I visited the integrator that equips one city's metro for restocking station shops. It needs a self-driving wheeled delivery robot with a locked cargo compartment. The robot loads at a depot station, boards a train among passengers, takes lifts, and waits at the shop until staff open it. The integrator adds its own routes and software, and maintains the fleet in its own workshop, which has stands and hand tools.

**Needs**
- 50 robots a year, all to one pattern.
- Carries 40 kg in at least 40 litres. A burst 2-litre bottle must not reach the electrics.
- At most 90 kg empty.
- Within 900 mm long, 700 mm wide and 1,150 mm high. It turns on the spot inside a 1,100 mm circle. In a full train it must leave a wall sideways, without turning first.
- 1.5 m/s, and 5 hours on a charge.
- The site has wet tiles and ramps of 1 in 12. The platform gap is up to 80 mm, with the far edge up to 20 mm higher. Trains pull away at 1.2 m/s².
- It stops short of the platform's edge in every direction in which it drives.
- A touch on its base from any side stops it.
- A 100 N push at the top must not tip it.
- Goods stay locked if power fails, yet staff can still open it. One person can push a dead robot away.
- Battery, wheels and circuit boards each come out without stripping the robot.

**Money**
The price aim is €32,000 a robot, with €40,000 for all tooling.

**Our side**
We are a small-series sheet-metal and machining shop. We have no moulding press, and our largest nylon-printing chamber is 380 × 280 × 380 mm.

# The design

## What a platform gap does to a wheel

I budget 70 kg empty, but the pieces add up to about 80 kg, so I size for 80. With cargo that is 120 kg, or 1,180 N. The load sits forward: about 330 N on each front wheel and 250 N on each rear one. For sills I take three times the front load, 1,000 N. For a sideways scrape I take 0.8 × 330 = 260 N at the floor.

A 180 mm wheel sinks 90 − √(90² − 40²) = 9 mm into an 80 mm gap.

| Layout | At the brief's limits | Verdict |
|---|---|---|
| Two driven wheels, castors | A 100 mm castor sinks 20 mm into the gap; no sideways travel | Out |
| Four roller (mecanum) wheels | Go sideways, but hard, narrow rollers grip wet tiles poorly, and the stop at the edge lives on grip | Out |
| Four wheels, each driven and steered ±90° | Sideways travel, turning on the spot, full tyres | Chosen |
| Rigid axles | A 20 mm step lifts one wheel, and its brake with it | Out |
| Swing arms | To tilt the steering under 5° over 20 mm, an arm needs 20/sin 5° = 230 mm, where the electronics go | Out |
| Corners sliding on upright rods | ±20 mm with no tilt | Chosen |

All four corners use the same made parts except the rebound springs. That gives batches of 200 a year, which serves the price.

## Drive, brake and steering in each corner

**Wheel.** A ramp takes 1,180/12 = 98 N, plus about 24 N of rolling drag. That is 122 × 0.09/4 = 2.7 N m a wheel. The gearless hub motor is rated at 5 N m, with an 18 N m peak. Its 160 rpm gives 1.5 m/s.

From rest at the far edge of the gap, the front wheels touch 41° up their tread. At a grip of 0.45 the rear pair must push about 200 N, and 0.45 × 500 = 225 N is there. At 0.4 it isn't, so the controller has the robot cross rolling, at the 0.3 m/s that it keeps near people, and back out for a new run if stopped there.

**Brake.** Spring-applied brakes of 8 N m hold 4 × 8/0.09 = 356 N. A starting train asks for 120 × 1.2 = 144 N.

**Steering.** The axis passes through the tyre's middle. Scrubbing on the spot takes about 0.8 × 330 × 0.06/4 = 4 N m. A 25:1 gearmotor and a 24/48-tooth pair give 10 N m rated at 90°/s. Two 30 × 55 × 13 bearings take the sideways scrape: 260 N × 0.227 m = 59 N m. Reckoned over only the 13 mm between ball rows, that is 4.5 kN each, against about 8 kN at rest. A sill met 41° up the tread asks more: 1,000 × sin 41° × 0.137 m = 90 N m, or 6.9 kN. A pin in a groove stops the steering at ±95°.

**Suspension.** Two 12 mm rods stand 114 mm inboard. Each bushing has plain bearings 96 mm apart. The sill load puts 1,000 × 114/(2 × 96) = 594 N on each, or 4 MPa over 12 × 12 mm; the liner bears 140. Two main springs work against a rebound spring, 19 N/mm in all, so 40 kg lowers the body by 5 mm.

## Feeling a touch, seeing an edge

A separate bumper strip would leave the cover above it dead to touch. So the whole base cover floats on eight rubber mounts, 13.6 N/mm together, and a 2 mm shift opens a stop switch. Near obstacles the robot creeps. At 0.3 m/s it holds ½ × 120 × 0.3² = 5.4 J. The mounts take 3.6 J in 23 mm, and the brakes take the rest over the last 5 mm. The nose has 25 mm.

Eight floor sensors look along the wheels' tracks. With 0.15 s to react and about 2.4 m/s² of braking on a grip of 0.4, the robot stops from 1.5 m/s in 0.23 + 0.47 = 0.70 m. It sees 0.95 m ahead of its wheels and 0.93 m behind. Sideways I limit it to 1.0 m/s: 0.15 + 0.21 = 0.36 m to stop, 0.50 m seen.

## Cargo above, electrics below

The battery lies low between the frame's rails, with the boards on a hood over it and the deck plate as their roof. The goods stand in a loose tray that holds about 2.5 litres. Drains and a gasketed hatch in the deck guard the boards below it. The door's bolt stays locked without power. Its striker sits on a keyed lock, and a quarter turn swings it clear. A second key turns a switch that lifts the brakes from a standby battery.

## Shells without moulds

Injection moulds for shells of this size would swallow the €40,000, and hand-laid glass fibre costs too many hours. Vacuum forming needs one simple tool a shell, at least 1° of draft and a routed edge. Printed pieces must fit the chamber: the face rim (408 mm wide) and the slot insert are halved, and the light strip prints diagonally.

| Pieces | Material | Process and what it asks |
|---|---|---|
| Base cover, body shells, door skin, ovals, collar, cargo tray | ABS | Vacuum formed, trimmed: open shapes with draft |
| Gear guards, blocks, sensor holders, trim | PA12 | Powder printed: free shapes that follow the shells |
| Base frame | S235 tube, 25 × 25 × 2 | Sawn, drilled, welded: square ends |
| Belly, deck, floor and roof plates | 6061-T6 | Laser cut: flat |
| Cargo panels, brackets, splash walls | 5052-H32 | Laser cut, bent |
| Fork | S355, 6 mm | Laser cut, one bend |
| Steering housing, axle block | 6061-T6 | Milled in few set-ups |
| Rim, hub cover, guide bushing | 6061-T6 | Turned, seats in one chucking |
| Axle, spindle, gears | 42CrMo4 | Turned; gears hobbed |
| Guide rods | Hardened shaft steel | Ground, hard chromed |
| Face window | Acrylic | Laser cut, bent hot in one curve |

**Bought:** motors, gearmotors, brakes, drives, bearings, tyres, battery, computer, lidars, cameras, display, latch, lock and hinge.

## A cable through a turning wheel

The wheel's leads leave through the hollow axle, climb the fork and pass up the 18 mm bore of the steering spindle to a slack loop. With only ±90° to turn, no slip ring is needed. A cover, a clip and a grommet keep the cable off the tread. One plug at the waist joins body and base.

## Building it and opening it again

1. Weld and coat the frame; fit belly plate, splash walls and electrics.
2. Build each corner on the bench, slide it over its rods and close with the deck. Tighten the rods last.
3. Raise the battery from below; lower the base cover.
4. Screw on the body frame, liner and door, then the shells from inside the cargo room.

On stands, the battery drops out after four screws and unplugs itself. A wheel needs its plug and four clamp screws. The boards lie under the cargo tray and the hatch. A motor drive or the computer is worse: body and base cover must come off first, and for the computer the deck as well.

## Check against the brief

The model still has the narrower cover, and lacks the soft skirt, the safety laser scanners and the steering's hand release that are called for below.

- **40 kg:** tray 30 kg, shelf 10 kg; to be tested. **40 litres:** met, 317 × 324 × 485 mm is about 50.
- **Spill:** to be tested. The tray holds 2.5 litres empty, but goods standing in it take up room, and what then overflows, or runs from the shelf down the side walls, is left to the deck's drains. The test must pour 2 litres over a full load.
- **90 kg empty:** met as drawn, at about 80, though 10 over my own budget. The wider cover, skirt, scanners and hand release have yet to be weighed, and must fit in the 10 kg left.
- **Size:** met: 790 long, 1,030 high, 560 wide, and about 630 while the wheels turn across, or 668 with the wider cover below.
- **1,100 mm circle:** met, about 950, or 1,000 with that cover. **Sideways start:** met only with a gap: the turning tyres swing out 35 mm, so the controller parks the robot 50 mm off the wall; the wider cover will keep them in.
- **1.5 m/s and ramp:** met: 2.7 N m a wheel against 5 rated, and 160 rpm for the speed. **5 hours:** 38.4 × 20/130 = 5.9 at an estimated 130 W; to be tested.
- **Gap and step:** to be tested; a standing start needs a grip of 0.45.
- **Starting train:** met, 356 N against 144.
- **Platform edge:** to be tested. A laden body that the guides' friction holds 1° askew sees just 0.45 m sideways, so only 0.09 m is spare at 1.0 m/s. The controller bars diagonal travel.
- **Touch from any side:** missed in part. Turned across, the tyres stand 32 mm outside the cover and meet an obstacle first. Nose and tail give only 4 mm sideways. A shoe under the skirt is left to the ultrasonic sensors, and the bumper can't cushion a blow at full speed. The trip force, about 60 N, is to be tested. Before release, the cover must widen to 560 + 2 × (35 + 15 + 4) = 668 mm, so that its 4 mm wall leads the turning tyres with 15 mm of give from nose to tail (sideways it creeps at only 0.15 m/s, which takes 12), and a soft skirt on it must feel a shoe, yet clear sills and the sensors' view. Still to be worked out are the wheel arches, where a leg could reach a turned tyre past the wall, and the places of the side ultrasonic sensors, which would look out from 76 mm under the skirt instead of 22. Safety laser scanners, not yet priced, placed or counted in the 130 W, must stop the robot short of people whenever it drives faster than a creep.
- **100 N at the top:** met: 103 N m against 785 × 0.222 = 174 N m empty.
- **Locked, yet opened without power:** met by the door's key. **Pushed when dead:** to be tested with the wheels straight, missed with them askew. The second key lifts the brakes, but after a failure in mid-turn the wheels stand askew and must be forced round against their 50:1 gearing. Before release, the steering needs a hand release, so that one person can set the wheels straight with battery or drive dead. How it uncouples each gearmotor, and how it is reached under the base cover, has still to be worked out.
- **Service:** met for battery and wheels. The power board is 130 mm wide under a 124 mm opening and must be turned to come out: to be tested. Missed for the boards inside the motor drives and the computer: the drives must be made to drop out from below, as the battery does, and the computer, now 8 mm behind the hatch opening, must move under it. The power and control boards fill that room now, so a new layout for all three has still to be worked out.
- **Price and tooling:** not costed. Formed shells, printed small parts and identical corners serve them, but pieces, hours and forming tools must still be priced against the €32,000 and €40,000.

One more point is open: plain guides survive sills, but their friction, about 78 N a corner, can hold the body 4 mm off its height and so tilt the floor sensors. That tilt has to be measured laden, and the sideways speed limit set by it.

design.py (build123d, millimetres) builds the pieces and their assembly, and ends with product, the parts list, where each made piece names the folder of its shop programs. Its other words: bodies: what moves as one, the first standing still; joins: how the copies of a body hold; joints: a tree, each at 0 in the pose drawn; stops: copies that meet at the end of a range; couples: gears, screws, belts and cables; rolls: how it runs on the floor; springs: their two ends; cables: drawn only; order: each copy with the way it comes from, and how far; show: about six seconds of the product at work; along: threaded on before the wire is fixed; bends: pressed aside as the other moves; carries: the load of its use; yearly: how many are made in a year; spec: the ratings, loads, sizes and flows of such a product; drives: what moves each axis; tools: tool points with their payload. Part 1 of 4:

FILE: design.py
"""Metro delivery robot: four sprung steer-and-drive corners under a lockable cargo body.

Sizes are in the robot's own axes: its left is +x and it faces -y. HERE stands it on the floor, facing -x.
"""
import math
from bisect import bisect
from functools import cache
from itertools import accumulate

from build123d import *

# ---------------------------------------------------------------- outside sizes
WALL = 4  # formed shells
SEAM_Y = -35  # where the front and rear shells meet, behind the side ovals
BODY_HALF, BODY_TOP, BODY_WIDEST, BODY_KEEL, BODY_EDGE = 222, 990, 640, 324, 345
BELLY_DEPTH, BACK_DEPTH, BACK_LEAN = 270, 240, 50
FLARE, FLARE_RUN = 0.026, 290  # draft toward the seam
FACE_HALF, FACE_MID, FACE_TOP, FACE_CHIN, FACE_FULL = 193, 757, 935, 622, 3.1  # the black window as it shows
FACE_Y, FACE_NOSE, FACE_R = -344, 660, 1100  # the face is a cylinder about x, foremost at FACE_NOSE
RIM, BROW_RISE, BROW_HALF, CHIN_BLEND = 9, 34, 122, 30
TAIL_Z, TAIL_HALF, TAIL_OUT = 959, 105, 58  # the lip over the door
SKIRT_Z = 106
# z, half width, front, back, fullness of the plan
BASE_ROWS = [(84, 280, -423, 366, 8), (125, 279, -422, 365, 8), (165, 278, -421, 364, 8), (197, 277, -418, 362, 8), (222, 276, -407, 360, 7.6),
             (252, 274, -404, 356, 7.3), (279, 267, -392, 348, 7), (300, 256, -366, 333, 6.5), (314, 242, -330, 307, 5.8), (322, 224, -304, 268, 5),
             (322, 202, -292, 222, 4.2), (316, 180, -278, 180, 3.6), (315, 130, -210, 115, 3), (315, 70, -115, 45, 2.5), (315, 10, -45, -25, 2)]
ARCH_R, ARCH_Z, ARCH_BLEND = 106, 93, 15
SLOT_HALF, SLOT_FLOOR, SLOT_ROOF, SLOT_BACK, SLOT_LIP, SLOT_WALL = 247, 195.5, 222, -361, 7, 3  # the scanner's slot in the front
MAT_HALF, MAT_T = 225, 1.5  # the black mat on its floor
STRIP_HALF, STRIP_Z, STRIP_WIDE, HOOK_R, HOOK_END, CURL_R = 227, 268, 7, 10, 164, 8  # the light strip
EYE_D, EYE_LONG, EYE_HOLE, EYE_SCREW, EYE_PEG = 10, 24, 18, 6, -15  # the floor sensors
NOTCH_HALF, NOTCH_TOP = 58, 156  # in the rear skirt, for the service panel
WAIST = (178, SEAM_Y, 152, -246, 3.3, 3.3)  # half width, middle, back, front, fullness behind and in front
OVAL = (150, 560, 833, 435, 2.4, 2.4)  # half width, widest height, top, bottom, fullness above and below
OVAL_WALL, OVAL_BULGE = 3.5, 26
GRILLE_Z, GRILLE_SLOTS, GRILLE_PITCH, GRILLE_WIDE, GRILLE_HIGH = 566, 10, 13, 4.5, 72
BELLY_PATCH, PATCH_T, APRON_HALF, APRON_GAP = (156, 365, 508, 222, 2.3, 2.3), 1.5, 148, 0.2
WAIST_GAP, WAIST_AHEAD, WAIST_ASTERN, WAIST_SEAL = 5, 29, 15, (309, 319)  # room round the collar for the bumper's stroke
DOOR = (180, 640, 912, 378, 3.2, 4.5)
DOOR_Y, DOOR_WALL, DOOR_GAP = 108, 3, (8.5, 4)  # the door's flat inner rim
HINGE_X, HINGE_Y, HINGE_Z, HINGE_HIGH, LEAF_HIGH, HINGE_D, HINGE_PIN, LUG_HIGH, LUG_SPAN = -191, 163, 640, 80, 48, 16, 6, 10, 66
DOOR_SWING = 150  # the open door stands clear of the doorway
PULL_AT, PULL_WIDE, PULL_HIGH, PULL_FLOOR = (122, 720), 26, 90, 150  # the door's finger slot
LOCK_AT, LOCK_D, LOCK_FACE, LOCK_NECK, LOCK_FLATS, LOCK_END, LOCK_SQUARE, KEY_TURN = (104, 624), 28, 199, 22, 20, 95, 8, 90  # the staff's lock in the door
LOCK_HOLE = LOCK_D + 2
CAMERA_Z, REAR_CAMERA_Z, STUB_Y, STUB_D, STUB_TOP, STUB_RIBS, STOP_Y = 957, 934, -167, 30, 1030, 8, 62
ANTENNA_Y, ANTENNA_D, ANTENNA_HIGH = -115, 62, 6
GLUE, SAW_GAP = 0.05, 0.15  # bond line; room at a sawn rim

# ---------------------------------------------------------------- running gear
WHEELBASE, TRACK, TYRE_D, TYRE_W, RIM_D = 480, 444, 180, 60, 144
AXLE_Z = TYRE_D / 2
TRAVEL, STEER, STEER_STOP = 20, 90, 95
# Along the axle, from the middle of the tyre, outboard positive
AXLE_D, AXLE_END, AXLE_FLAT, AXLE_BORE, COLLAR = 20, -70, 8, 9, (-16, -7)
RIM_IN, RIM_FLOOR, RIM_FACE, RIM_BOSS, RIM_BORE, LIP_D = -24, 20, 27, 32.5, 126, 150
STACK, COVER_PCD, BRAKE_PCD, SPOKES = (-10, 12), 135, 62, 6
BRAKE_END, BRAKE_HUB_D, BRAKE_HUB_SEAT, AXLE_SHOULDER = 14, 72, RIM_FLOOR + 1, RIM_FLOOR - 0.8
OUTBOARD_SEAT, INBOARD_SEAT, SPIGOT_D, TYRE_BORE = 34.98, 41.98, RIM_BORE - 0.12, RIM_D - 0.6  # N7 seats
# Up the steering axis
FORK_Z, FORK_T, FORK_R, FORK_W, FORK_LEG, FORK_FOOT, FORK_PCD = 187, 6, 14, 70, -40, 101, 54
MODULE, GEAR_TEETH, PINION_TEETH, GEAR_W, BACKLASH = 1.5, 48, 24, 10, 0.1
CENTRES, GEAR_Z = MODULE * (GEAR_TEETH + PINION_TEETH) / 2, FORK_Z + FORK_T
TEETH_Z, GEAR_BOSS, GEAR_HUB, GUARD_FLOOR = 196.5, 66, 40, (194.2, 195.7)
WHEEL_CABLE, COVER_T, CABLE_SLOT_TOP, CLIP_Y, CLIP_Z = 6, 1.5, 194.5, 11, 163
CLIP_X = FORK_LEG - FORK_T - WHEEL_CABLE / 2 - 1
PLATE_Z, PLATE_TOP, BEARING_Z, BOSS_TOP, CAP_T, SPINDLE_TOP = 207, 219, 214, 240, 4, 256
HOUSING_TOP = BOSS_TOP - 0.3  # the cap always bears on the outer rings
SPINDLE_D, SPINDLE_BORE, BEARING_OD, BEARING_W, SEAL_OD, STOP_R, STOP_PIN = 30, 18, 55, 13, 50, 29.5, 4
STOP_PIN_LONG, DOWEL_OVER = 18, 0.01  # an m6 dowel in a reamed hole, captive between the fork and its groove
ROD_X, ROD_Y, ROD_D, BUSH_D, BUSH_LONG, BUSH_FLANGE, BUSH_PCD = -114, 48, 12, 26, 84, 6, 36
BUSH_SQUARE, BUSH_NECK_D, BUSH_NECK = 35, 20, 24
PLAIN_D, PLAIN_LONG, PLAIN_OVER = 14, 12, 0.04  # ISO 3547 wrapped bushes in an H7 bore, on f7 rods
ROD_GROUND, ROD_BAR_T, ROD_BAR_W = 11.95, 4, 28
BLOCK_T, BLOCK_W, BLOCK_TOP, CLAMP_T, GEARBOX_PCD, ENCODER_EAR = 22, 52, 126, 10, 34, 34
# In each corner two springs of 7 N/mm work against a rebound spring of 5.2, so all stay seated over the whole travel: 19 N/mm a corner.
# The front rebound springs are the shorter, since the load sits forward: as drawn, a front corner bears 195 N and a rear one 143, which is half laden.
# The body rides 2.5 higher when empty and 2.5 lower when laden; the guides' friction leaves it level within 1 degree, and a safety stop takes 12 of the travel at most.
SPRING_D, SPRING_WIRE, SPRING_COILS, SPRING_FREE = 27, 3, 8.5, 86
REBOUND_COILS, REBOUND_FREE = 11.5, {"front": 125, "rear": 135}
# A floor sensor looks along each wheel's track, ahead, astern and to each side: its face, and the degrees that it looks round from +x and down
FRONT_EYE, REAR_EYE, SIDE_EYE = (TRACK / 2, -383, 208, -90, 14), (TRACK / 2, 342, 206, 90, 14), (249, 125, 107, 13, 12)

# ---------------------------------------------------------------- frames
TUBE, TUBE_WALL, RAIL_Z, RAIL_HALF, POST_Y, CROSS_Y, PAD_T = 25, 2, 75, 330, 110, 167, 8
RAIL_X, RAIL_TOP, GUIDE_X = 110, RAIL_Z + TUBE, TRACK / 2 + ROD_X  # the rods stand a little inboard, so that their bushings clear the splash walls
NOSE_Y, TAIL_Y, EAR_X, WING_X, WING_Y = -394, 350, 152, 264, 137  # the belly plate's rim
# The base cover is the bumper, and floats on eight rubber mounts, 14 N/mm in all. So far it gives at the nose, at the tail and sideways; between the arches its flanks bend in further.
NOSE_STROKE, TAIL_STROKE, SIDE_STROKE, FLANK_STROKE = 25, 15, 4, 15
MOUNT_D, MOUNT_HIGH, STOP_D, STOP_THREAD, STOP_RIB = 20, 40, 16, 14, 8
PLUNGER_D, PLUNGER_LIFT, DIMPLE_D, DIMPLE_DEEP = 8, 3, 12, 4.2
SHOE_Z, SHOE_T, STOP_HIGH = RAIL_Z + MOUNT_HIGH, 12, MOUNT_HIGH - 1  # the cover blocks' undersides, 1 over the bumper stops
LEAD_D, LEAD_X, LEAD_Z = 3, 229, RAIL_Z + 2.5  # the lead between the side sensors
SPLASH_T, SPLASH_HIGH, SPLASH_X, SPLASH_Y = 1.5, 109, RAIL_X + TUBE / 2, 135
BELLY_T, DECK_Z, DECK_T, FLOOR_Z, FLOOR_T, ROOF_Z, ROOF_T = 5, 293, 5, 370, 5, 860, 3
DECK_TOP, FLOOR_TOP, ROOF_TOP = DECK_Z + DECK_T, FLOOR_Z + FLOOR_T, ROOF_Z + ROOF_T
BATTERY, TRAY_T, TRAY_TOP, TRAY_FOOT, BOARD_Z = (150, 300, 125), 1.5, 204.5, 89, 211
BAY_X, BAY_Y, DOCK_Y, DOCK_Z = BATTERY[0] / 2 + 2, CROSS_Y + TUBE / 2, -140, 178  # the battery's opening and its connector
WINDOW, WINDOW_Y, HATCH_LAP, HATCH_T, GASKET_T = (124, 182), -51, 12, 3, 1.5  # in the deck, over the boards
HAND_HOLE, HAND_HOLE_Y = (152, 270), -77  # in the cargo floor
TUB, TUB_Y, TUB_WALL, TUB_DRAFT = (296, 315, 35), -68.5, 3.3, 4  # the cargo tray, drawn from 4 mm sheet
PROFILE, UPRIGHT_X, UPRIGHT_Y, LINER_T, SHELF_T, LINER_FRONT = 20, 170, (-190, 55), 1.5, 3, -232
LINER_X, LINER_MID, SHELL_FIX = UPRIGHT_X - PROFILE / 2, (FLOOR_TOP + ROOF_Z) / 2, 155
SHELL_HOLE, SHELL_WASHER_T, LAP, LAP_Z = 7, 1.2, 12, 915  # each shell screw floats 1 all round
FRAME_Y, FRAME_T, SEAL_T, DOOR_PLATE_T, LATCH_AT, LATCH_LIFT = 92.5, 6, 5, 6, (132, 76, 650), 10
DISPLAY_Y, DISPLAY_Z, VESA, MAST_TOP, WAIST_PLUG = -302, 772, 75, 965, (0, -185)
SCANNER_AT, SCANNER_BODY, SCANNER_WAY, PLUG_Z = (0, -384, 174), (38, 36), (33, 20), 338
PANEL_Y, PANEL_T, PANEL_TOP, PANEL_Z, PANEL_PITCH = 333, 3, 160, 128, 38
POWER_BOARD, CONTROL_BOARD, BOARD_EDGE = (130, 90), (120, 70), 5


def grid(xs, ys):
    return [(x, y) for x in xs for y in ys]


def both(*sizes):
    return [s * v for v in sizes for s in (1, -1)]


def ring(d, count, start=0):
    return [(d / 2 * math.cos(a := math.radians(start + 360 * k / count)), d / 2 * math.sin(a)) for k in range(count)]


# Hole patterns
CORNERS = {"front left": (1, -1), "front right": (-1, -1), "rear left": (1, 1), "rear right": (-1, 1)}
RODS = grid([ROD_X], both(ROD_Y))
BUSH_HOLES = [(x + dx, y + dy) for x, y in RODS for dx, dy in ring(BUSH_PCD, 4, 45)]
CAP_HOLES, GUARD_HOLES, FORK_HOLES = grid(both(14), both(31)), grid([-48], both(31)), ring(FORK_PCD, 4, 45)
GEARBOX_HOLES = [(x - CENTRES, y) for x, y in ring(GEARBOX_PCD, 4, 45)]
BLOCK_X = FORK_LEG - FORK_T - BLOCK_T
BLOCK_HOLES, CLAMP_HOLES = grid(both(17), (107, 119)), grid((BLOCK_X + 6, BLOCK_X + 16), both(17))
ROD_PLACES = grid(both(GUIDE_X), both(WHEELBASE / 2 - ROD_Y, WHEELBASE / 2 + ROD_Y))
DAMPER_PLACES = grid(both(GUIDE_X), both(WHEELBASE / 2))
SPLASH_HOLES, BAY_HOLES, BATTERY_HOLES, DOCK_HOLES = grid(both(168, 300), [RAIL_Z + TUBE / 2]), grid(both(50), both(CROSS_Y)), grid(both(55), both(110)), grid(both(30), [DOCK_Y])
HATCH_HOLES = [(x, WINDOW_Y + y) for x, y in grid(both((WINDOW[0] + HATCH_LAP) / 2), (-74, 0, 74)) + grid([0], both((WINDOW[1] + HATCH_LAP) / 2))]
DRAINS, PANEL_HOLES, PANEL_UNITS = grid(both(146), [-155]), grid(both(PANEL_PITCH / 2), [TAIL_Y - 7]), grid((PANEL_PITCH, -PANEL_PITCH, 0), [PANEL_Z])
BELLY_HOLES, POSTS = grid(both(RAIL_X), both(55, 150, 312)), grid(both(RAIL_X), both(POST_Y))
TRAY_HOLES, UPRIGHTS = grid(both(TRAY_FOOT), both(70)), grid(both(UPRIGHT_X), UPRIGHT_Y)
COVER_HOLES = {"side": grid(both(251), (-60, 52)), "front": grid(both(50), [-370]), "rear": grid(both(140), [339])}
STOP_HOLES = {"side": grid(both(244), [15]), "front": grid(both(73), [-358]), "rear": grid(both(72), [335])}
LEAD_HOLES, LID_HOLES = grid(both(LEAD_X + 7), (-44, 33)), grid([0], both(28))
SHELL_HOLES = grid(UPRIGHT_Y, (LINER_MID - SHELL_FIX, LINER_MID + SHELL_FIX))
FRONT_HOLES = grid(both(LINER_X - 13), (LINER_MID - 210, LINER_MID, LINER_MID + 210))
FRAME_HOLES = grid(both(LINER_X + 9), (LINER_MID - 110, LINER_MID + 110))
SHELF_HOLES, SIDE_UNITS = grid((-150, 20), [LINER_MID - 13]), {"Speaker": (SEAM_Y - 36, GRILLE_Z), "Fan": (SEAM_Y + 36, GRILLE_Z)}
SIDE_HOLES = [(y + s * 20, z + s * 20) for y, z in SIDE_UNITS.values() for s in (1, -1)]
LATCH_HOLES = grid([LATCH_AT[1]], (LATCH_AT[2] + 12, LATCH_AT[2] + 52))
HINGE_HOLES, LEAF_HOLES = grid([HINGE_X], (HINGE_Z - 33, HINGE_Z + 33)), grid([HINGE_X], (HINGE_Z - 16, HINGE_Z + 16))
DISPLAY_HOLES, MAST_HOLES = grid(both(80), (DISPLAY_Z - 35, DISPLAY_Z + 35)), grid(both(80), (STUB_Y - 12, STUB_Y + 12))
VESA_HOLES = grid(both(VESA / 2), (DISPLAY_Z - VESA / 2, DISPLAY_Z + VESA / 2))
SCANNER_HOLES = grid(both(25), [SCANNER_AT[1]])
MOUNT_Y, MOUNT_Z = 27, 700
SHELL_WAYS, OVAL_POSTS = grid([MOUNT_Y], (GRILLE_Z - 16, GRILLE_Z + 16, MOUNT_Z)), grid((SEAM_Y - MOUNT_Y, SEAM_Y + MOUNT_Y), [MOUNT_Z])
# Boxed units: length, width, height, screws, and each copy's x, y, z and turn
UNITS = {"Motor drive": (92, 84, 36, 4, [(s * 182, y, RAIL_Z, 90) for s, y in ((1, -61), (-1, -61), (1, 61), (-1, 61))]),
         "Contactor": (48, 44, 56, 2, [(52, -225, RAIL_Z, 90)]),
         "Main fuse": (56, 26, 28, 2, [(0, -225, RAIL_Z, 90)]),
         "Safety relay": (76, 24, 70, 2, [(-55, -240, RAIL_Z, 90)]),
         "Converter 24 V": (56, 46, 26, 2, [(-62, 222, RAIL_Z, 90)]),
         "Converter 12 V": (56, 46, 26, 2, [(0, 222, RAIL_Z, 90)]),
         "Converter 5 V": (56, 46, 26, 2, [(62, 222, RAIL_Z, 90)]),
         "Computer": (114, 96, 42, 4, [(0, 96, BOARD_Z, 0)]),
         "Modem": (70, 54, 22, 2, [(0, -40, ROOF_TOP, 0)]),
         "Body hub": (90, 44, 24, 2, [(0, -112, ROOF_TOP, 0)]),
         "Ultrasonic sensor": (20, 14, 30, 2, [(98, -385, RAIL_Z, 0), (-98, -385, RAIL_Z, 0), (104, 338, RAIL_Z, 180), (-104, 338, RAIL_Z, 180),
                                                *((s * 251, y, RAIL_Z, s * 90) for s in (1, -1) for y in (-94, 94))]),
         "Bumper switch": (20, 12, 30, 2, [(s * x, y, RAIL_Z, 90) for x, y in ((103, -354), (244, -16)) for s in (1, -1)]),
         "Release battery": (110, 34, 32, 2, [(0, 281, RAIL_Z, 0)]),
         "Cover connector": (30, 22, 26, 2, [(0, -342, RAIL_Z, 0)])}
BOARD_AT = {"Power board": (0, -96), "Control board": (0, 2)}

# Where the plugs stand on each board
POWER_PLUGS = {"minus": (-44, -34), "plus": (-24, -34), "to contactor": (-6, -34), "from contactor": (14, -34), "24 V": (-14, 36), "12 V": (4, 36), "5 V": (22, 36), "sense": (42, 36),
               **{name: (sx * 56, sy * 12 - 2) for name, (sx, sy) in CORNERS.items()}}
CONTROL_PLUGS = {"safety": (-38, -28), "battery": (-21, -28), "body": (0, -28), "cover": (21, -28), "front sensors": (39, -28), "supply": (-38, 28), "computer": (-6, 28), "sense": (14, 28),
                 "rear sensors": (36, 28), "left drives": (53, -10), "right drives": (-53, -10), "left sensors": (53, 11), "right sensors": (-53, 11)}
ROOF_WAYS, LATCH_WAY, GROMMET_D, POST_STUD = grid(both(LINER_X + 8), [-112]), (142, LATCH_AT[1]), 12, 13


# ---------------------------------------------------------------- skins
def power(v, n):
    return math.copysign(abs(v) ** n, v)


def ease(t):
    t = min(max(t, 0), 1)
    return t * t * (3 - 2 * t)


def spaced(points, count):
    """count + 1 points at even steps along a fine polyline."""
    run = [0, *accumulate(math.dist(a, b) for a, b in zip(points, points[1:]))]
    out = []
    for k in range(count + 1):
        s = run[-1] * k / count
        i = min(bisect(run, s), len(run) - 1)
        t = (s - run[i - 1]) / (run[i] - run[i - 1])
        out.append(tuple(a + (b - a) * t for a, b in zip(points[i - 1], points[i])))
    return out


def egg(half, mid, top, bottom, upper, lower, count=48, across=None):
    """Points round an outline that is widest at mid; upper and lower say how full it is (2: an ellipse)."""
    fine = []
    for k in range(1441):
        s, c = math.sin(k * math.pi / 720), -math.cos(k * math.pi / 720)
        n = upper if c > 0 else lower
        fine.append((half * power(round(s, 12), 2 / (across or n)), mid + (top - mid if c > 0 else mid - bottom) * power(round(c, 12), 2 / n)))
    return spaced(fine, count)[:-1]


def face_y(z):
    return FACE_Y + FACE_R - math.sqrt(FACE_R ** 2 - (z - FACE_NOSE) ** 2)


def room_left(x, z):
    """1 in the middle of the body's outline at the seam, 0 on it and outside."""
    high = ((z - BODY_WIDEST) / (BODY_TOP - BODY_WIDEST)) ** 2.6 if z > BODY_WIDEST else ((BODY_WIDEST - z) / (BODY_WIDEST - BODY_KEEL)) ** 8
    return max(1 - (abs(x) / BODY_HALF) ** (3.4 - 0.8 * ease((z - 500) / 400)) - high, 0)


def hood(x, z):
    """Under 1 inside the mouth of the hood that carries the face and the brow."""
    high = FACE_TOP - FACE_MID + BROW_RISE * math.exp(-(abs(x) / BROW_HALF) ** 3) if z > FACE_MID else FACE_MID - FACE_CHIN
    return ((abs(x) / (FACE_HALF + RIM)) ** FACE_FULL + (abs(z - FACE_MID) / (high + RIM)) ** FACE_FULL) ** (1 / FACE_FULL)


def front_depth(x, z):
    """How far the front stands from the seam: a full belly, and the hood growing out of it."""
    left, out = room_left(x, z), (hood(x, z) - 1) * 150
    belly, mouth = BELLY_DEPTH * left ** (1 / 3.2), SEAM_Y - face_y(z)
    return belly + (mouth - belly) * math.exp(-out / CHIN_BLEND) * (left / (left + out / 400)) ** (1 / 3) if left else 0


def back_depth(x, z):
    """How far the back stands from the seam: it leans in toward the crown, whose lip overhangs the door."""
    left = room_left(x, z)
    lip = TAIL_OUT * ease((z - TAIL_Z + 36 + 36 * (x / TAIL_HALF) ** 2) / 36) * math.exp(-(x / TAIL_HALF) ** 4) * (1 - math.exp(-14 * left))
    return (BACK_DEPTH - BACK_LEAN * ease((z - 700) / 300)) * left ** (1 / 3.2) + lip


def flare(y):
    return 1 + FLARE * max(1 - abs(y - SEAM_Y) / FLARE_RUN, 0) ** 1.5


def edge_of(inside, x, z, way, far=600.0):
    """Where a ray from x, z leaves a region."""
    near = 0.0
    for _ in range(28):
        r = (near + far) / 2
        near, far = (r, far) if inside(x + r * way[0], z + r * way[1]) else (near, r)
    return x + near * way[0], z + near * way[1]


def nose(band):
    """The round end that closes the hood on the forming tool; it is trimmed away."""
    mouth, way = Vector(band[0]), (Vector(band[0]) - Vector(band[1])).normalized()
    inward = lambda u: Vector(mouth.X * u, face_y(z := FACE_MID + (mouth.Z - FACE_MID) * u) - 30, z)
    return bezier([inward(0.03), inward(0.8), mouth + way * 36, mouth], 60)[:-1]


@cache
def body_net(way):
    """Ribs from the middle of the front (-1) or the back (1) out to the seam."""
    depth, ribs = front_depth if way < 0 else back_depth, []
    seam = [edge_of(room_left, 0, FACE_MID, (math.sin(k * math.pi / 360), -math.cos(k * math.pi / 360))) for k in range(721)]
    for ex, ez in spaced(seam, 72)[:-1]:
        first = edge_of(lambda u, _: hood(ex * u, FACE_MID + (ez - FACE_MID) * u) < 1, 0, 0, (1, 0), 1)[0] if way < 0 else 0.03
        shares = [first + (1 - first) * (1 - (1 - k / 200) ** 3) for k in range(200)]
        band = [*((x := ex * u, SEAM_Y + way * depth(x, z := FACE_MID + (ez - FACE_MID) * u), z) for u in shares), (ex, SEAM_Y, ez)]
        band = [(x * flare(y), y, BODY_WIDEST + (z - BODY_WIDEST) * flare(y)) for x, y, z in band]
        ribs.append(spaced(nose(band) + band if way < 0 else band, 40))
    return ribs


def base_row(t):
    """The plan at t along a smooth curve that the rows pull toward themselves."""
    rows = [tuple(2 * a - b for a, b in zip(BASE_ROWS[0], BASE_ROWS[1])), *BASE_ROWS, tuple(2 * a - b for a, b in zip(BASE_ROWS[-1], BASE_ROWS[-2]))]
    i = min(int(t), len(BASE_ROWS) - 2)
    u = t - i
    pulls = ((1 - u) ** 3, 3 * u ** 3 - 6 * u * u + 4, -3 * u ** 3 + 3 * u * u + 3 * u + 1, u ** 3)
    return [sum(p * r[k] for p, r in zip(pulls, rows[i:i + 4])) / 6 for k in range(5)]


def nose_y(x, z):
    """The front of the base at x, z."""
    _, half, front, back, full = base_row(edge_of(lambda t, _: base_row(t)[0] < z, 0, 0, (1, 0), 8)[0])
    return (front + back) / 2 - (back - front) / 2 * (1 - (abs(x) / half) ** full) ** (1 / full)


@cache
def base_net():
    """Ribs from the middle of the deck out and down to the skirt."""
    rings = []
    for k in range(2 * len(BASE_ROWS) - 2, -1, -1):
        z, half, front, back, full = base_row(k / 2)
        rings.append([(x, -y, z) for x, y in egg(half, -(front + back) / 2, -front, -back, full, full, 80)])
    return [list(rib) for rib in zip(*rings)]


def normals(ribs, pull):
    """Outward normals of a net; along the rim they lie square to the pull."""
    out, last = [], len(ribs[0]) - 1
    for i, rib in enumerate(ribs):
        ahead, behind = ribs[(i + 1) % len(ribs)], ribs[i - 1]
        out.append([(Vector(rib[min(k + 1, last)]) - Vector(rib[max(k - 1, 0)])).cross(Vector(ahead[k]) - Vector(behind[k])).normalized() for k in range(last + 1)])
    sign = math.copysign(1, out[0][0].dot(pull))
    pole = sum((rib[0] for rib in out), Vector()).normalized() * sign
    return [[pole, *(n * sign for n in rib[1:-1]), (rib[-1] - pull * rib[-1].dot(pull)).normalized() * sign] for rib in out]


def skin(ribs, pull, offset):
    """The solid under a net, with its surface moved out by offset. An inner one runs 1 past the rim."""
    pull = Vector(pull)
    ways = normals(ribs, pull)
    moved = [[Vector(p) + n * offset for p, n in zip(*pair)] for pair in zip(ribs, ways)]
    pole = ways[0][0]
    level = sum(rib[0].dot(pole) for rib in moved) / len(moved)
    for rib in moved:
        rib[0] += pole * (level - rib[0].dot(pole))
        rib[-1] -= pull * (offset < 0)
    rings = [Wire([Edge.make_spline(list(ring), periodic=True, parameters=list(range(len(ring) + 1)))]) for ring in zip(*moved)]
    return Solid.make_loft(rings)


front_skin = cache(lambda offset=0: skin(body_net(-1), (0, -1, 0), offset))
back_skin = cache(lambda offset=0: skin(body_net(1), (0, 1, 0), offset))
base_skin = cache(lambda offset=0: skin(base_net(), (0, 0, 1), offset))


def side_x(y, z):
    """Half the body's width at y, z."""
    depth, f = front_depth if y < SEAM_Y else back_depth, flare(y)
    return f * edge_of(lambda x, h: depth(x, h) > abs(y - SEAM_Y), 0, BODY_WIDEST + (z - BODY_WIDEST) / f, (1, 0))[0]


def crown_z(y):
    depth = front_depth if y < SEAM_Y else back_depth
    return BODY_WIDEST + flare(y) * (edge_of(lambda x, z: depth(x, z) > abs(y - SEAM_Y), 0, 980, (0, 1))[1] - BODY_WIDEST)


def bezier(pulls, count):
    n = len(pulls) - 1
    return [tuple(sum((Vector(p) * (math.comb(n, i) * (k / count) ** i * (1 - k / count) ** (n - i)) for i, p in enumerate(pulls)), Vector())) for k in range(count + 1)]


@cache
def door_net():
    """The back's own surface, turned in round the edge as a pan with 2 degrees of draft."""
    ribs, mid = [], DOOR[1]
    for ex, ez in egg(*DOOR, 64):
        far = math.hypot(ex, ez - mid)
        on = lambda r: Vector(x := ex * r / far, SEAM_Y + back_depth(x, z := mid + (ez - mid) * r / far), z)
        edge = far - 0.04 * (on(far).Y - DOOR_Y)
        corner, rim = on(edge), Vector(ex, DOOR_Y, ez)
        turn = corner + (rim - corner).normalized() * min(16, 0.7 * (corner.Y - DOOR_Y))
        face = [tuple(on((edge - 14) * (0.04 + 0.96 * k / 40))) for k in range(40)]
        ribs.append(spaced([*face, *bezier([on(edge - 14), corner, turn], 30), tuple(rim)], 60))
    return ribs


@cache
def oval_net():
    """A pillow on the body's side, fullest at the grille; past its outline the forming tool falls away."""
    ribs = []
    for ey, ez in egg(*OVAL, 48):
        rib = []
        for k in range(45):
            u = 0.04 + k * 0.023
            y, z = SEAM_Y + ey * u, GRILLE_Z + (ez - GRILLE_Z) * u
            rib.append((side_x(y, z) + 3 * GLUE + OVAL_BULGE * max(1 - (u / 0.95) ** 2, 0) ** 1.6, y, z))
        last, way = Vector(rib[-1]), Vector(rib[-1]) - Vector(rib[-2])
        ribs.append(spaced(rib + bezier([last, last + way * 3, (175, *tuple(last + way * 4.5)[1:])], 20)[1:], 26))
    return ribs


door_skin = cache(lambda offset=0: skin(door_net(), (0, 1, 0), offset))
oval_skin = cache(lambda offset=0: skin(oval_net(), (1, 0, 0), offset))


# ---------------------------------------------------------------- features that many pieces have
X, Y, Z = Vector(1, 0, 0), Vector(0, 1, 0), Vector(0, 0, 1)
CUT, KEEP = Mode.SUBTRACT, Mode.INTERSECT


def cuboid(xs, ys, zs):
    (x0, x1), (y0, y1), (z0, z1) = sorted(xs), sorted(ys), sorted(zs)
    return Solid.make_box(x1 - x0, y1 - y0, z1 - z0, Plane((x0, y0, z0)))


def rounds(points, d, start, end, along="z"):
    """Cylinders along an axis from start to end; points give the other two coordinates, in x, y, z order."""
    low, k = min(start, end), "xyz".index(along)
    return [Solid.make_cylinder(d / 2, abs(end - start), Plane((*p[:k], low, *p[k:]), z_dir=(X, Y, Z)[k])) for p in points]


def drill(points, d, start, end, along="z"):
    add(rounds(points, d, start, end, along), mode=CUT)


def turned(profile, along="z", mode=Mode.ADD):
    """Revolves a closed profile of (diameter, position) about an axis."""
    with BuildSketch(Plane.XY if along == "x" else Plane.XZ) as section:
        with BuildLine():
            Polyline([(s, d / 2) if along == "x" else (d / 2, s) for d, s in profile], close=True)
        make_face()
    revolve(section.sketch, Axis.X if along == "x" else Axis.Z, mode=mode)


def band(inner, outer, start, end):
    return [(inner, start), (outer, start), (outer, end), (inner, end)]


def closed(points):
    """The face inside a smooth curve through the points."""
    return Face(Wire([Edge.make_spline([Vector(*p) for p in (*points[5:], *points[:5])], periodic=True)]))


def grown(shape, across, along=None):
    half, mid, top, bottom, upper, lower = shape
    along = across if along is None else along
    return half + across, mid, top + along, bottom - along, upper, lower


def prism(face, along, start, end):
    """A face drawn in the other two coordinates, pushed along an axis."""
    plane = {"x": Plane.YZ.offset(start), "y": Plane.XZ.offset(-start), "z": Plane.XY.offset(start)}[along]
    solids = [Solid.extrude(plane * f, (X, Y, Z)["xyz".index(along)] * (end - start)) for f in face.faces()]
    return solids[0] if len(solids) == 1 else Compound(solids)


def under(z):
    return cuboid((-500, 500), (-500, 500), (0, z))


def across(y):
    return cuboid((-500, 500), (y - SAW_GAP, y + SAW_GAP), (100, 1100))


def face_drum(out):
    """All that lies behind the face's cylinder, moved out by so much."""
    return Solid.make_cylinder(FACE_R + out, 600, Plane((-300, FACE_Y + FACE_R, FACE_NOSE), x_dir=Y, z_dir=X))


# ---------------------------------------------------------------- outlines of the openings
FACE = (FACE_HALF, FACE_MID, FACE_TOP, FACE_CHIN, FACE_FULL, FACE_FULL)
FACE_TILT = (face_y(FACE_TOP) - face_y(FACE_CHIN)) / (FACE_TOP - FACE_CHIN)
STOP_AT = Vector(0, STOP_Y, crown_z(STOP_Y))
STOP_WAY = Vector(0, crown_z(STOP_Y - 5) - crown_z(STOP_Y + 5), 10).normalized()
STOP = Plane(STOP_AT, x_dir=X, z_dir=STOP_WAY)
ANTENNA = Plane((0, ANTENNA_Y, crown_z(ANTENNA_Y)), x_dir=X, z_dir=(0, crown_z(ANTENNA_Y - 5) - crown_z(ANTENNA_Y + 5), 10))
REAR_CAMERA_Y = SEAM_Y + back_depth(0, REAR_CAMERA_Z + 4) + 1  # in the hollow under the lip
DIAGONAL = Rot(0, 48, 0)  # a long print lies across the printer's room


def eye(at, sx=1, sy=1):
    """A floor sensor's face, looking along its beam; sx and sy mirror it."""
    (x, y, z), (turn, dip) = at[:3], map(math.radians, at[3:])
    return Plane((sx * x, sy * y, z), z_dir=(sx * math.cos(turn) * math.cos(dip), sy * math.sin(turn) * math.cos(dip), -math.sin(dip)))


def behind(plane, d, start, end):
    return Solid.make_cylinder(d / 2, end - start, plane.offset(-end))


def face_prism(out):
    """The window's outline, grown, pushed square through the face."""
    way = Vector(0, 1, -FACE_TILT)
    points = [Vector(x, face_y(FACE_CHIN) + FACE_TILT * (z - FACE_CHIN), z) - way * 40 for x, z in egg(*grown(FACE, out))]
    return Solid.extrude(closed(points), way * 70)


def slot_outline(out=0):
    """The cover's opening for the slot insert."""
    out += SLOT_LIP + 0.5
    with BuildSketch() as sketch, Locations((0, (SLOT_FLOOR + SLOT_ROOF) / 2)):
        SlotOverall(2 * (SLOT_HALF - 4 + out), SLOT_ROOF - SLOT_FLOOR + 2 * out)
    return sketch.face()


def slot_point(x, z, share):
    """So far from the slot's mouth (0) to its back wall (1), which sweeps forward to run out at the corners."""
    u = abs(x) / SLOT_HALF
    mouth, back = nose_y(x, z) - 2, SLOT_BACK + (nose_y(SLOT_HALF, SLOT_FLOOR + 8) - SLOT_BACK - 0.6) * u ** 2
    return Vector(x, mouth + (back - mouth) * share, z)


def slot_section(x):
    """A groove with rounded lips; its roof sinks toward the ends."""
    fade = max((abs(x) - SLOT_HALF + 60) / 60, 0) ** 3
    low, top, lip = SLOT_FLOOR, SLOT_ROOF - 14 * fade, SLOT_LIP * (1 - 0.9 * fade)
    runs = [((low - lip, 0), (low, 0.07), (low, 0.22)), ((low, 0.22), (low, 0.94)), ((low, 0.94), (low, 1), (low + 3, 1)), ((low + 3, 1), (top - 3, 1)),
            ((top - 3, 1), (top, 1), (top, 0.94)), ((top, 0.94), (top, 0.22)), ((top, 0.22), (top, 0.07), (top + lip, 0))]
    pulls = [[slot_point(x, *p) for p in run] for run in runs]
    start, end = pulls[0][0], pulls[-1][-1]
    return Wire([*(Edge.make_bezier(*run) for run in pulls), *Wire.make_polygon([end, end - Y * 12, start - Y * 12, start], close=False).edges()])


def strip_outline(wide):
    """A bar whose ends hook down, run back and curl up."""
    bend, low, curl = STRIP_HALF - STRIP_WIDE / 2 - HOOK_R, STRIP_Z - 2 * HOOK_R, HOOK_END + CURL_R
    hoop = lambda r: Face(Wire.make_circle(r + wide / 2)) - Face(Wire.make_circle(r - wide / 2))
    with BuildSketch() as sketch:
        with Locations((0, STRIP_Z)):
            Rectangle(2 * bend, wide)
        for s in (1, -1):
            with Locations((s * bend, STRIP_Z - HOOK_R)):
                add(hoop(HOOK_R) & Pos(s * 20, 0) * Face.make_rect(40, 40))
            with Locations((s * (bend + curl) / 2, low)):
                Rectangle(bend - curl, wide)
            with Locations((s * curl, low + CURL_R)):
                add(hoop(CURL_R) & Pos(-s * 20, -20) * Face.make_rect(40, 40))
            with Locations((s * HOOK_END, low + CURL_R)):
                Circle(wide / 2)
    return sketch.face()


def notch_outline():
    with BuildSketch() as sketch, Locations((0, SKIRT_Z)):
        RectangleRounded(2 * NOTCH_HALF, 2 * (NOTCH_TOP - SKIRT_Z), 8)
    return sketch.face()


def arch_outline(y):
    """It blends into the skirt's edge, except where it runs out round the tail."""
    edge = SKIRT_Z - 1
    with BuildSketch() as sketch:
        with Locations((y, ARCH_Z)):
            Circle(ARCH_R)
        with Locations((y - ARCH_R - ARCH_BLEND - 2, edge)):
            Rectangle((ARCH_R + ARCH_BLEND + 2) * (2 if y < 0 else 1), 30, align=(Align.MIN, Align.MAX))
        fillet([v for v in sketch.vertices() if abs(v.Y - edge) < 0.01 and abs(v.X - y) < ARCH_R], ARCH_BLEND)
    return sketch.face()


def waist_points(out):
    points = [Vector(p) for p in egg(*WAIST, 96)]
    return [tuple(p + (ahead - behind).cross(Z).normalized() * out) for behind, p, ahead in zip(points[-1:] + points, points, points[1:] + points)]


def waist_outline(out=0):
    return closed(waist_points(out))


def waist_opening(out=0):
    """The collar's outline, drawn out fore and aft."""
    return closed([(x, y - WAIST_AHEAD + (WAIST_AHEAD + WAIST_ASTERN) * ease((y - SEAM_Y) / 160 + 0.5)) for x, y, _ in waist_points(WAIST_GAP + out)])


def door_outline(out=0):
    return closed(egg(*grown(DOOR, out), 64))


def doorway_outline():
    with BuildSketch() as sketch:
        add(closed(egg(*grown(DOOR, *DOOR_GAP), 64)))
        with Locations((HINGE_X + 10, HINGE_Z)):
            RectangleRounded(38, HINGE_HIGH + 6, 5)
    return sketch.face()


def pull_outline():
    with BuildSketch() as sketch, Locations(PULL_AT):
        SlotOverall(PULL_HIGH, PULL_WIDE, rotation=90)
    return sketch.face()


def oval_outline():
    return closed([(SEAM_Y + y, z) for y, z in egg(*OVAL)])


def grille():
    """The middle and height of each slot; together they make an oval."""
    steps = [k - (GRILLE_SLOTS - 1) / 2 for k in range(GRILLE_SLOTS)]
    return [(SEAM_Y + k * GRILLE_PITCH, round(GRILLE_HIGH * math.sqrt(1 - (k / 5.7) ** 2))) for k in steps]


# ---------------------------------------------------------------- shells and trim
def make_base_cover():
    with BuildPart() as part:
        add(base_skin())
        add(base_skin(-WALL), mode=CUT)
        add(under(SKIRT_Z), mode=CUT)
        add([prism(arch_outline(y), "x", s * 150, s * 300) for s, y in grid((1, -1), both(WHEELBASE / 2))], mode=CUT)
        add([prism(waist_opening(), "z", 290, 340), prism(slot_outline(), "y", -440, -330), prism(strip_outline(STRIP_WIDE), "y", -440, -330)], mode=CUT)
        add(prism(notch_outline(), "y", 340, 380), mode=CUT)
        drill(grid(both(REAR_EYE[0]), [REAR_EYE[2]]), EYE_HOLE, 330, 380, "y")
    return part.part


def make_front_shell():
    with BuildPart() as part:
        add(front_skin())
        add(front_skin(-WALL), mode=CUT)
        add([under(BODY_EDGE), across(SEAM_Y)], mode=CUT)
        add(cuboid((-260, 260), (-420, -280), (590, 1010)) - face_drum(0), mode=CUT)
        drill([(0, STUB_Y)], 25, 970, 1010)
        add(behind(ANTENNA, 16.5, -10, 10), mode=CUT)
        drill([(SEAM_Y - y, z) for y, z in SHELL_WAYS], 24, -240, 240, "x")  # for air and the ovals' posts
    return part.part


def make_rear_shell():
    with BuildPart() as part:
        add(back_skin())
        add(back_skin(-WALL), mode=CUT)
        add([under(BODY_EDGE), across(SEAM_Y)], mode=CUT)
        add(prism(doorway_outline(), "y", 60, 240), mode=CUT)
        drill([(0, REAR_CAMERA_Z)], 8.1, 100, 200, "y")
        add(Solid.make_cylinder(11.1, 30, STOP.offset(-15)), mode=CUT)  # 22 mm panel hole
        drill([(SEAM_Y + y, z) for y, z in SHELL_WAYS], 24, -240, 240, "x")  # for air and the ovals' posts
    return part.part


def make_seam_strip():
    """Bonded in the front shell's crown, it laps under the rear shell and keeps the two flush."""
    def lap(skin_, ys, gap):
        return (cuboid((-200, 200), ys, (LAP_Z, 1010)) & skin_(-WALL - gap)) - skin_(-WALL - 5)

    with BuildPart() as part:
        add([lap(front_skin, (SEAM_Y - LAP, SEAM_Y + 0.5), GLUE), lap(back_skin, (SEAM_Y - 0.5, SEAM_Y + LAP), 2 * SAW_GAP)])
    return part.part


def make_door_skin():
    with BuildPart() as part:
        add(door_skin())
        add(door_skin(-DOOR_WALL), mode=CUT)
        add([across(DOOR_Y), prism(pull_outline(), "y", PULL_FLOOR, 220)], mode=CUT)
        drill([LOCK_AT], LOCK_HOLE, PULL_FLOOR, 220, "y")
    return part.part


def make_door_pull():
    """A cup behind the finger slot; the fingers hook under the skin."""
    x, z = PULL_AT
    room = lambda out: Pos(x - 9, z) * RectangleRounded(PULL_WIDE + 20 + 2 * out, PULL_HIGH + 2 + 2 * out, 6 + out, mode=Mode.PRIVATE).face()
    outer, inner = room(4), room(0)
    with BuildPart() as part:
        add(prism(outer, "y", PULL_FLOOR, 220))
        add(door_skin(-DOOR_WALL - 2 * GLUE), mode=KEEP)
        add(prism(inner, "y", PULL_FLOOR + 3, 220), mode=CUT)
    return part.part


@cache
def make_left_oval():
    with BuildPart() as part:
        add(prism(oval_outline(), "x", 180, 280))
        add(oval_skin(OVAL_WALL), mode=KEEP)
        add(oval_skin(), mode=CUT)
        with BuildSketch(Plane.YZ.offset(200)):
            for y, high in grille():
                with Locations((y, GRILLE_Z)):
                    SlotOverall(high, GRILLE_WIDE, rotation=90)
        extrude(amount=80, mode=CUT)
    return part.part


def make_right_oval():
    with BuildPart() as part:
        add(make_left_oval().mirror(Plane.YZ))
    return part.part


@cache
def make_left_oval_mount():
    """Bonded in the oval; its two posts reach through the shells and are screwed from inside the cargo room."""
    with BuildPart() as part:
        add(cuboid((229, 260), (SEAM_Y - MOUNT_Y - 15, SEAM_Y + MOUNT_Y + 15), (MOUNT_Z - 15, MOUNT_Z + 15)))
        add(oval_skin(-2 * GLUE), mode=KEEP)
        add(rounds(OVAL_POSTS, 16, LINER_X, 230, "x"))
        drill(OVAL_POSTS, 5, LINER_X, LINER_X + 11, "x")
    return part.part


def make_right_oval_mount():
    with BuildPart() as part:
        add(make_left_oval_mount().mirror(Plane.YZ))
    return part.part


def collar_body(out, low, high):
    """The waist narrows downward by 3 degrees."""
    return Solid.make_loft([(Pos(0, 0, z) * waist_outline(out - 0.053 * (BODY_EDGE - z))).outer_wire() for z in (low, (low + high) / 2, high)])


def make_waist_collar():
    with BuildPart() as part:
        add(collar_body(0, DECK_TOP + SAW_GAP, BODY_EDGE - 0.5))
        add(collar_body(-3, DECK_TOP - 1, BODY_EDGE + 1), mode=CUT)
    return part.part


def make_waist_seal():
    """Very soft semi-closed EPDM foam, between the collar and the base cover's edge. Drawn free; the bumper's whole stroke presses it to 30%, with about 30 N."""
    with BuildPart() as part:
        add(prism(waist_opening(2) - waist_outline(-1.6), "z", *WAIST_SEAL))
    return part.part


def make_waist_apron():
    """It carries the belly panel on, down over the collar."""
    with BuildPart() as part:
        add(collar_body(PATCH_T, WAIST_SEAL[1] + SAW_GAP, BODY_EDGE - 0.5))
        add(collar_body(APRON_GAP, WAIST_SEAL[1] - 1, BODY_EDGE + 1), mode=CUT)
        add(cuboid(both(APRON_HALF), (-300, SEAM_Y), (300, 350)), mode=KEEP)
    return part.part


def make_belly_panel():
    with BuildPart() as part:
        add(prism(closed(egg(*BELLY_PATCH)), "y", -330, -150) - under(BODY_EDGE + 1))
        add(front_skin(PATCH_T), mode=KEEP)
        add(front_skin(GLUE), mode=CUT)
    return part.part


def make_face_window():
    with BuildPart() as part:
        add(face_prism(0))
        add(face_drum(3 + GLUE), mode=KEEP)
        add(face_drum(GLUE), mode=CUT)
    return part.part


def on_face(x, z, out):
    way = Vector(0, face_y(z) - FACE_Y - FACE_R, z - FACE_NOSE) / FACE_R
    return Vector(x, face_y(z), z) + way * out


@cache
def make_left_face_rim():
    """A rounded bead on the hood's mouth, with a ledge behind it for the window."""
    # in two halves
    outline, sections = Edge.make_spline([Vector(*p) for p in egg(*FACE)], periodic=True), []
    for k in range(33):
        p, way = outline @ (k / 64), outline % (k / 64)
        at = lambda across, out: on_face(0 if k % 32 == 0 else p.X + way.Y * across, p.Y - way.X * across, out)
        plane = Plane(at(0, 0), z_dir=(at(RIM, 0) - at(0, 0)).cross(at(0, 5) - at(0, 0)))
        flat = lambda *q: at(*q).project_to_plane(plane)
        back = Wire.make_polygon([flat(*q) for q in ((0.6, 3.5), (0.6, 0), (-8, 0), (-8, -9), (3, -9), (3, 2 * GLUE), (RIM + 2, 2 * GLUE))], close=False)
        sections.append(Wire([*back.edges(), Edge.make_three_point_arc(flat(RIM + 2, 2 * GLUE), flat(RIM / 2 + 2, 6.5), flat(0.6, 3.5))]))
    with BuildPart() as part:
        add(Solid.make_loft(sections))
    return part.part


def make_right_face_rim():
    with BuildPart() as part:
        add(make_left_face_rim().mirror(Plane.YZ))
    return part.part


def make_brow():
    """The crescent over the face: an arched ridge, and a sunken panel with the camera's slot."""
    rim, sections = grown(FACE, RIM + 2.6), []
    for x in range(-150, 151, 15):
        low = FACE_MID + (rim[2] - FACE_MID) * (1 - (abs(x) / rim[0]) ** FACE_FULL) ** (1 / FACE_FULL)
        top = edge_of(lambda x, z: hood(x, z) < 1, x, FACE_MID, (0, 1))[1] + 0.5
        ridge = 14 * math.tanh((top - low) / 20)
        at = lambda z, out: on_face(x, z, out)
        sections.append(Wire([Edge.make_line(at(top - ridge, 2), at(low, 2)), Edge.make_line(at(low, 2), at(low, GLUE)),
                              Edge.make_three_point_arc(at(low, GLUE), at((low + top) / 2, GLUE), at(top, GLUE)),
                              Edge.make_three_point_arc(at(top, GLUE), at(top - ridge / 2, 2 + 0.4 * ridge), at(top - ridge, 2))]))
    with BuildPart() as part:
        add(Solid.make_loft(sections))
        add(cuboid((-14, 14), (-330, -290), (CAMERA_Z - 4, CAMERA_Z + 4)), mode=CUT)
    return part.part


@cache
def base_nose(offset):
    return base_skin(offset) & cuboid((-262, 262), (-440, -335), (180, 290))

@cache
def make_left_slot_insert():
    """A trough that stands flush in the cover, on a flange bonded behind it; it has a hole for the scanner's head and a boss for a front floor sensor."""
    # in two halves
    plane, steps = eye(FRONT_EYE), [SLOT_HALF * k / 24 for k in range(-24, 25)]
    with BuildSketch() as plan:
        with BuildLine():
            back = Spline([(x, slot_point(x, SLOT_FLOOR, 1).Y + SLOT_WALL) for x in steps[::6]])
            Polyline(back @ 1, (SLOT_HALF, -440), (-SLOT_HALF, -440), back @ 0)
        make_face()
    with BuildPart() as part:
        add(prism(slot_outline(4), "y", -440, -340))
        add(base_nose(-WALL - GLUE), mode=KEEP)
        add(prism(slot_outline(-0.3), "y", -440, -345) & base_nose(0))
        add(base_skin(-WALL - 2), mode=CUT)
        add(prism(plan.face(), "z", SLOT_FLOOR - SLOT_WALL, SLOT_ROOF + SLOT_WALL) & base_nose(-WALL - 1))
        add(behind(plane, EYE_D + 5, -1, EYE_LONG))
        add(Solid.make_loft([slot_section(x) for x in steps]), mode=CUT)
        drill([SCANNER_AT[:2]], 32, SLOT_FLOOR - 5, SLOT_FLOOR + 5)
        add([behind(plane, EYE_D + 0.3, -6, EYE_LONG + 1), cuboid((-300, GLUE / 2), (-450, -330), (170, 250))], mode=CUT)
    return part.part


def make_right_slot_insert():
    with BuildPart() as part:
        add(make_left_slot_insert().mirror(Plane.YZ))
    return part.part


def make_slot_mat():
    """Matt rubber: it seals round the scanner's head, and gives its beam no echo from the slot's floor."""
    front, back = ([tuple(slot_point(MAT_HALF * k / 15, SLOT_FLOOR, share))[:2] for k in range(-15, 16)] for share in (0.2, 0.93))
    with BuildPart() as part:
        with BuildSketch(Plane.XY.offset(SLOT_FLOOR)):
            with BuildLine():
                Spline(front)
                Line(front[-1], back[-1])
                Spline(back)
                Line(back[0], front[0])
            make_face()
            with Locations(SCANNER_AT[:2]):
                Circle(14.6, mode=CUT)
        extrude(amount=MAT_T)
    return part.part


@cache
def make_left_sensor_holder():
    """Bonded behind its hole in the cover, it aims a rear floor sensor."""
    plane = eye(REAR_EYE)
    with BuildPart() as part:
        add([*rounds([REAR_EYE[::2]], EYE_HOLE + 14, REAR_EYE[1] - 9, 370, "y"), behind(plane, EYE_D + 5, 0, EYE_LONG)])
        add(base_skin(-WALL - GLUE), mode=KEEP)
        add(behind(plane, EYE_D + 0.3, -20, EYE_LONG + 5), mode=CUT)
    return part.part


def make_right_sensor_holder():
    with BuildPart() as part:
        add(make_left_sensor_holder().mirror(Plane.YZ))
    return part.part


def make_side_sensor_holder():
    """It stands on the belly plate, clocked by its peg, and aims a floor sensor along +x, under the skirt."""
    plane = eye((0, 0, SIDE_EYE[2] - RAIL_Z, 0, SIDE_EYE[4]))
    with BuildPart() as part:
        with BuildSketch(), Locations(((EYE_SCREW + EYE_PEG) / 2, 0)):
            SlotCenterToCenter(EYE_SCREW - EYE_PEG, 11)
        extrude(amount=3)
        add([cuboid((EYE_PEG - 3, -2), both(4), (0, plane.origin.Z)), behind(plane, EYE_D + 5, 0, EYE_LONG - 2), Solid.make_cone(2.2, 2.5, 1, Plane((EYE_PEG, 0, -4))), *rounds([(EYE_PEG, 0)], 5, -3, 0)])
        add(behind(plane, EYE_D + 0.3, -1, EYE_LONG), mode=CUT)
        drill([(EYE_SCREW, 0)], 4.3, 0, 3)
    return part.part


def strip_back(high, half):
    return prism(Pos(0, STRIP_Z - HOOK_R) * Face.make_rect(2 * half, high), "y", -440, -340)


def make_light_strip():
    """A translucent bar that stands in the cover's slot, on a flange bonded behind it."""
    with BuildPart() as lens:
        add(strip_back(2 * HOOK_R + STRIP_WIDE + 5, STRIP_HALF + 1))
        add(base_nose(-WALL - GLUE), mode=KEEP)
        add(prism(strip_outline(STRIP_WIDE - 0.4), "y", -440, -345) & base_nose(0.8))
        add(base_skin(-WALL - 2), mode=CUT)
    with BuildPart() as part:
        add(DIAGONAL * lens.part)
    return part.part


def make_led_tape():
    with BuildPart() as part:
        add(prism(strip_outline(STRIP_WIDE), "y", -440, -340))
        add(base_nose(-WALL - 2 - GLUE), mode=KEEP)
        add(base_skin(-WALL - 5), mode=CUT)
    return part.part


def cover_block(bodies, rooms):
    """A block that is bonded inside the skirt and stands on rubber mounts; the rooms under it leave lips and ribs that meet the bumper stops.

    A bumper switch's plunger stands in a dimple. A shift of 2 in any direction opens the switch, and the plunger then rides on the flat, with half its travel to spare."""
    with BuildPart() as part:
        add(bodies)
        box = part.part.bounding_box()
        mine = lambda places: [(x, y) for x, y, *_ in places if box.min.X < x < box.max.X and box.min.Y < y < box.max.Y]
        add(base_skin(-WALL - GLUE), mode=KEEP)
        add(rooms, mode=CUT)
        drill(mine(sum(COVER_HOLES.values(), [])), 7, SHOE_Z, SHOE_Z + SHOE_T)
        for at in mine(UNITS["Bumper switch"][4]):
            add(Solid.make_cone(DIMPLE_D / 2, 0, DIMPLE_DEEP, Plane((*at, SHOE_Z))), mode=CUT)
    return part.part


SHOE, UNDER_SHOE = (SKIRT_Z + 1, SHOE_Z + SHOE_T), (RAIL_Z, SHOE_Z)


def stop_rooms(end, stroke):
    """Under the front or the rear block: a lip ends the stroke, and a rib outside each stop ends the shift sideways."""
    x, y = STOP_HOLES[end][0]
    rib, ys = x + STOP_D / 2 + SIDE_STROKE, (0, y + math.copysign(STOP_D / 2 + stroke, y))
    return [cuboid(xs, ys, UNDER_SHOE) for xs in (both(rib), (rib + STOP_RIB, WING_X), (-rib - STOP_RIB, -WING_X))]


def side_block(side):
    (x, _), (_, front), (_, back) = STOP_HOLES["side"][0], *COVER_HOLES["side"][:2]
    ys, lip = (front - MOUNT_D / 2, back + MOUNT_D / 2), x + STOP_D / 2 + FLANK_STROKE
    return cover_block([cuboid((side * (x - STOP_D / 2), side * 290), ys, SHOE), cuboid((side * (lip + 3), side * 290), ys, (SHOE_Z, 150))], [cuboid((0, side * lip), both(WING_Y), UNDER_SHOE)])


def make_left_block():
    return side_block(1)


def make_right_block():
    return side_block(-1)


def make_rear_block():
    """It arches over the service panel, and passes behind the splash walls to its mounts."""
    (x, y), (stop_x, stop_y), arch, back = COVER_HOLES["rear"][0], STOP_HOLES["rear"][0], NOTCH_HALF + SIDE_STROKE + 4, 370
    shoes = [((arch, stop_x + STOP_D / 2 + SIDE_STROKE + STOP_RIB), stop_y - NOSE_STROKE + 4), ((arch, x), RAIL_HALF + TAIL_STROKE + 2), ((x - MOUNT_D / 2, x + MOUNT_D / 2), y - MOUNT_D / 2)]
    return cover_block([cuboid(both(arch + 26), (TAIL_Y, back), (SHOE_Z, PANEL_TOP + 20)), *(cuboid([s * v for v in xs], (front, back), SHOE) for xs, front in shoes for s in (1, -1))],
                       [*stop_rooms("rear", TAIL_STROKE), cuboid(both(arch), (0, back), (RAIL_Z, PANEL_TOP + 4))])


def make_front_block():
    """The scanner goes up its shaft, and is screwed to its shoulders from below."""
    (_, y, z), (half, ahead), (switch_x, switch_y, *_) = SCANNER_AT, SCANNER_WAY, UNITS["Bumper switch"][4][0]
    seat, top = z + 3, z + 10
    bodies = [cuboid(both(switch_x + SIDE_STROKE + 5), (-430, switch_y + TAIL_STROKE + 3), SHOE), cuboid(both(half + 6), (-430, y + 10), (SHOE_Z, top))]
    shaft = [cuboid(both(half), (y - ahead, 0), (RAIL_Z, seat)), cuboid(both(SCANNER_BODY[0] / 2 + 0.4), (y - SCANNER_BODY[1] / 2 - 0.4, 0), (RAIL_Z, top))]
    with BuildPart() as part:
        add(cover_block(bodies, stop_rooms("front", NOSE_STROKE) + shaft))
        drill(SCANNER_HOLES, 4, seat, top)
    return part.part


def shell_block(side, y, z):
    """Bonded inside a shell, it bears on an upright."""
    x = side * (UPRIGHT_X + PROFILE / 2)
    with BuildPart() as part:
        add(cuboid((x, side * 240), (y - 15, y + 15), (z - 15, z + 15)))
        add((front_skin if y < SEAM_Y else back_skin)(-WALL - GLUE), mode=KEEP)
        drill([(y, z)], 6, x, x + side * 11, "x")
    return part.part


LOW_BLOCK, HIGH_BLOCK = LINER_MID - SHELL_FIX, LINER_MID + SHELL_FIX
SHELL_BLOCKS = {f"{end} {level} {hand} block": (side, y, z) for end, y in zip(("Front", "Rear"), UPRIGHT_Y)
                for level, z in (("lower", LOW_BLOCK), ("upper", HIGH_BLOCK)) for hand, side in (("left", 1), ("right", -1))}


def make_front_lower_left_block():
    return shell_block(*SHELL_BLOCKS["Front lower left block"])


def make_front_lower_right_block():
    return shell_block(*SHELL_BLOCKS["Front lower right block"])


def make_front_upper_left_block():
    return shell_block(*SHELL_BLOCKS["Front upper left block"])


def make_front_upper_right_block():
    return shell_block(*SHELL_BLOCKS["Front upper right block"])


def make_rear_lower_left_block():
    return shell_block(*SHELL_BLOCKS["Rear lower left block"])


def make_rear_lower_right_block():
    return shell_block(*SHELL_BLOCKS["Rear lower right block"])


def make_rear_upper_left_block():
    return shell_block(*SHELL_BLOCKS["Rear upper left block"])


def make_rear_upper_right_block():
    return shell_block(*SHELL_BLOCKS["Rear upper right block"])


# ---------------------------------------------------------------- wheel hub; the origin is the middle of the tyre, +x is outboard
def make_axle():
    with BuildPart() as part:
        turned([(AXLE_BORE, AXLE_END), (AXLE_D - 1, AXLE_END), (AXLE_D, AXLE_END + 0.5), (AXLE_D, COLLAR[0]), (26, COLLAR[0]), (26, COLLAR[1]), (AXLE_D, COLLAR[1]),
                (AXLE_D, AXLE_SHOULDER - 0.3), (AXLE_D - 0.6, AXLE_SHOULDER), (17, AXLE_SHOULDER), (17, RIM_FLOOR + 9.5), (16, RIM_FLOOR + 10), (0, RIM_FLOOR + 10),
                (0, COLLAR[1] + 1.6), (AXLE_BORE, COLLAR[1])], "x")
        add(cuboid((AXLE_END, FORK_LEG - 4), (-12, 12), (-12, -AXLE_FLAT)), mode=CUT)
        drill([(sum(COLLAR) / 2, 0)], 7, 0, 14)  # the leads' way out
        with BuildSketch(Plane.XY.offset(-7)), Locations((3, 0)):
            SlotOverall(14, 5)  # DIN 6885 keyway
        extrude(amount=-4, mode=CUT)
    return part.part
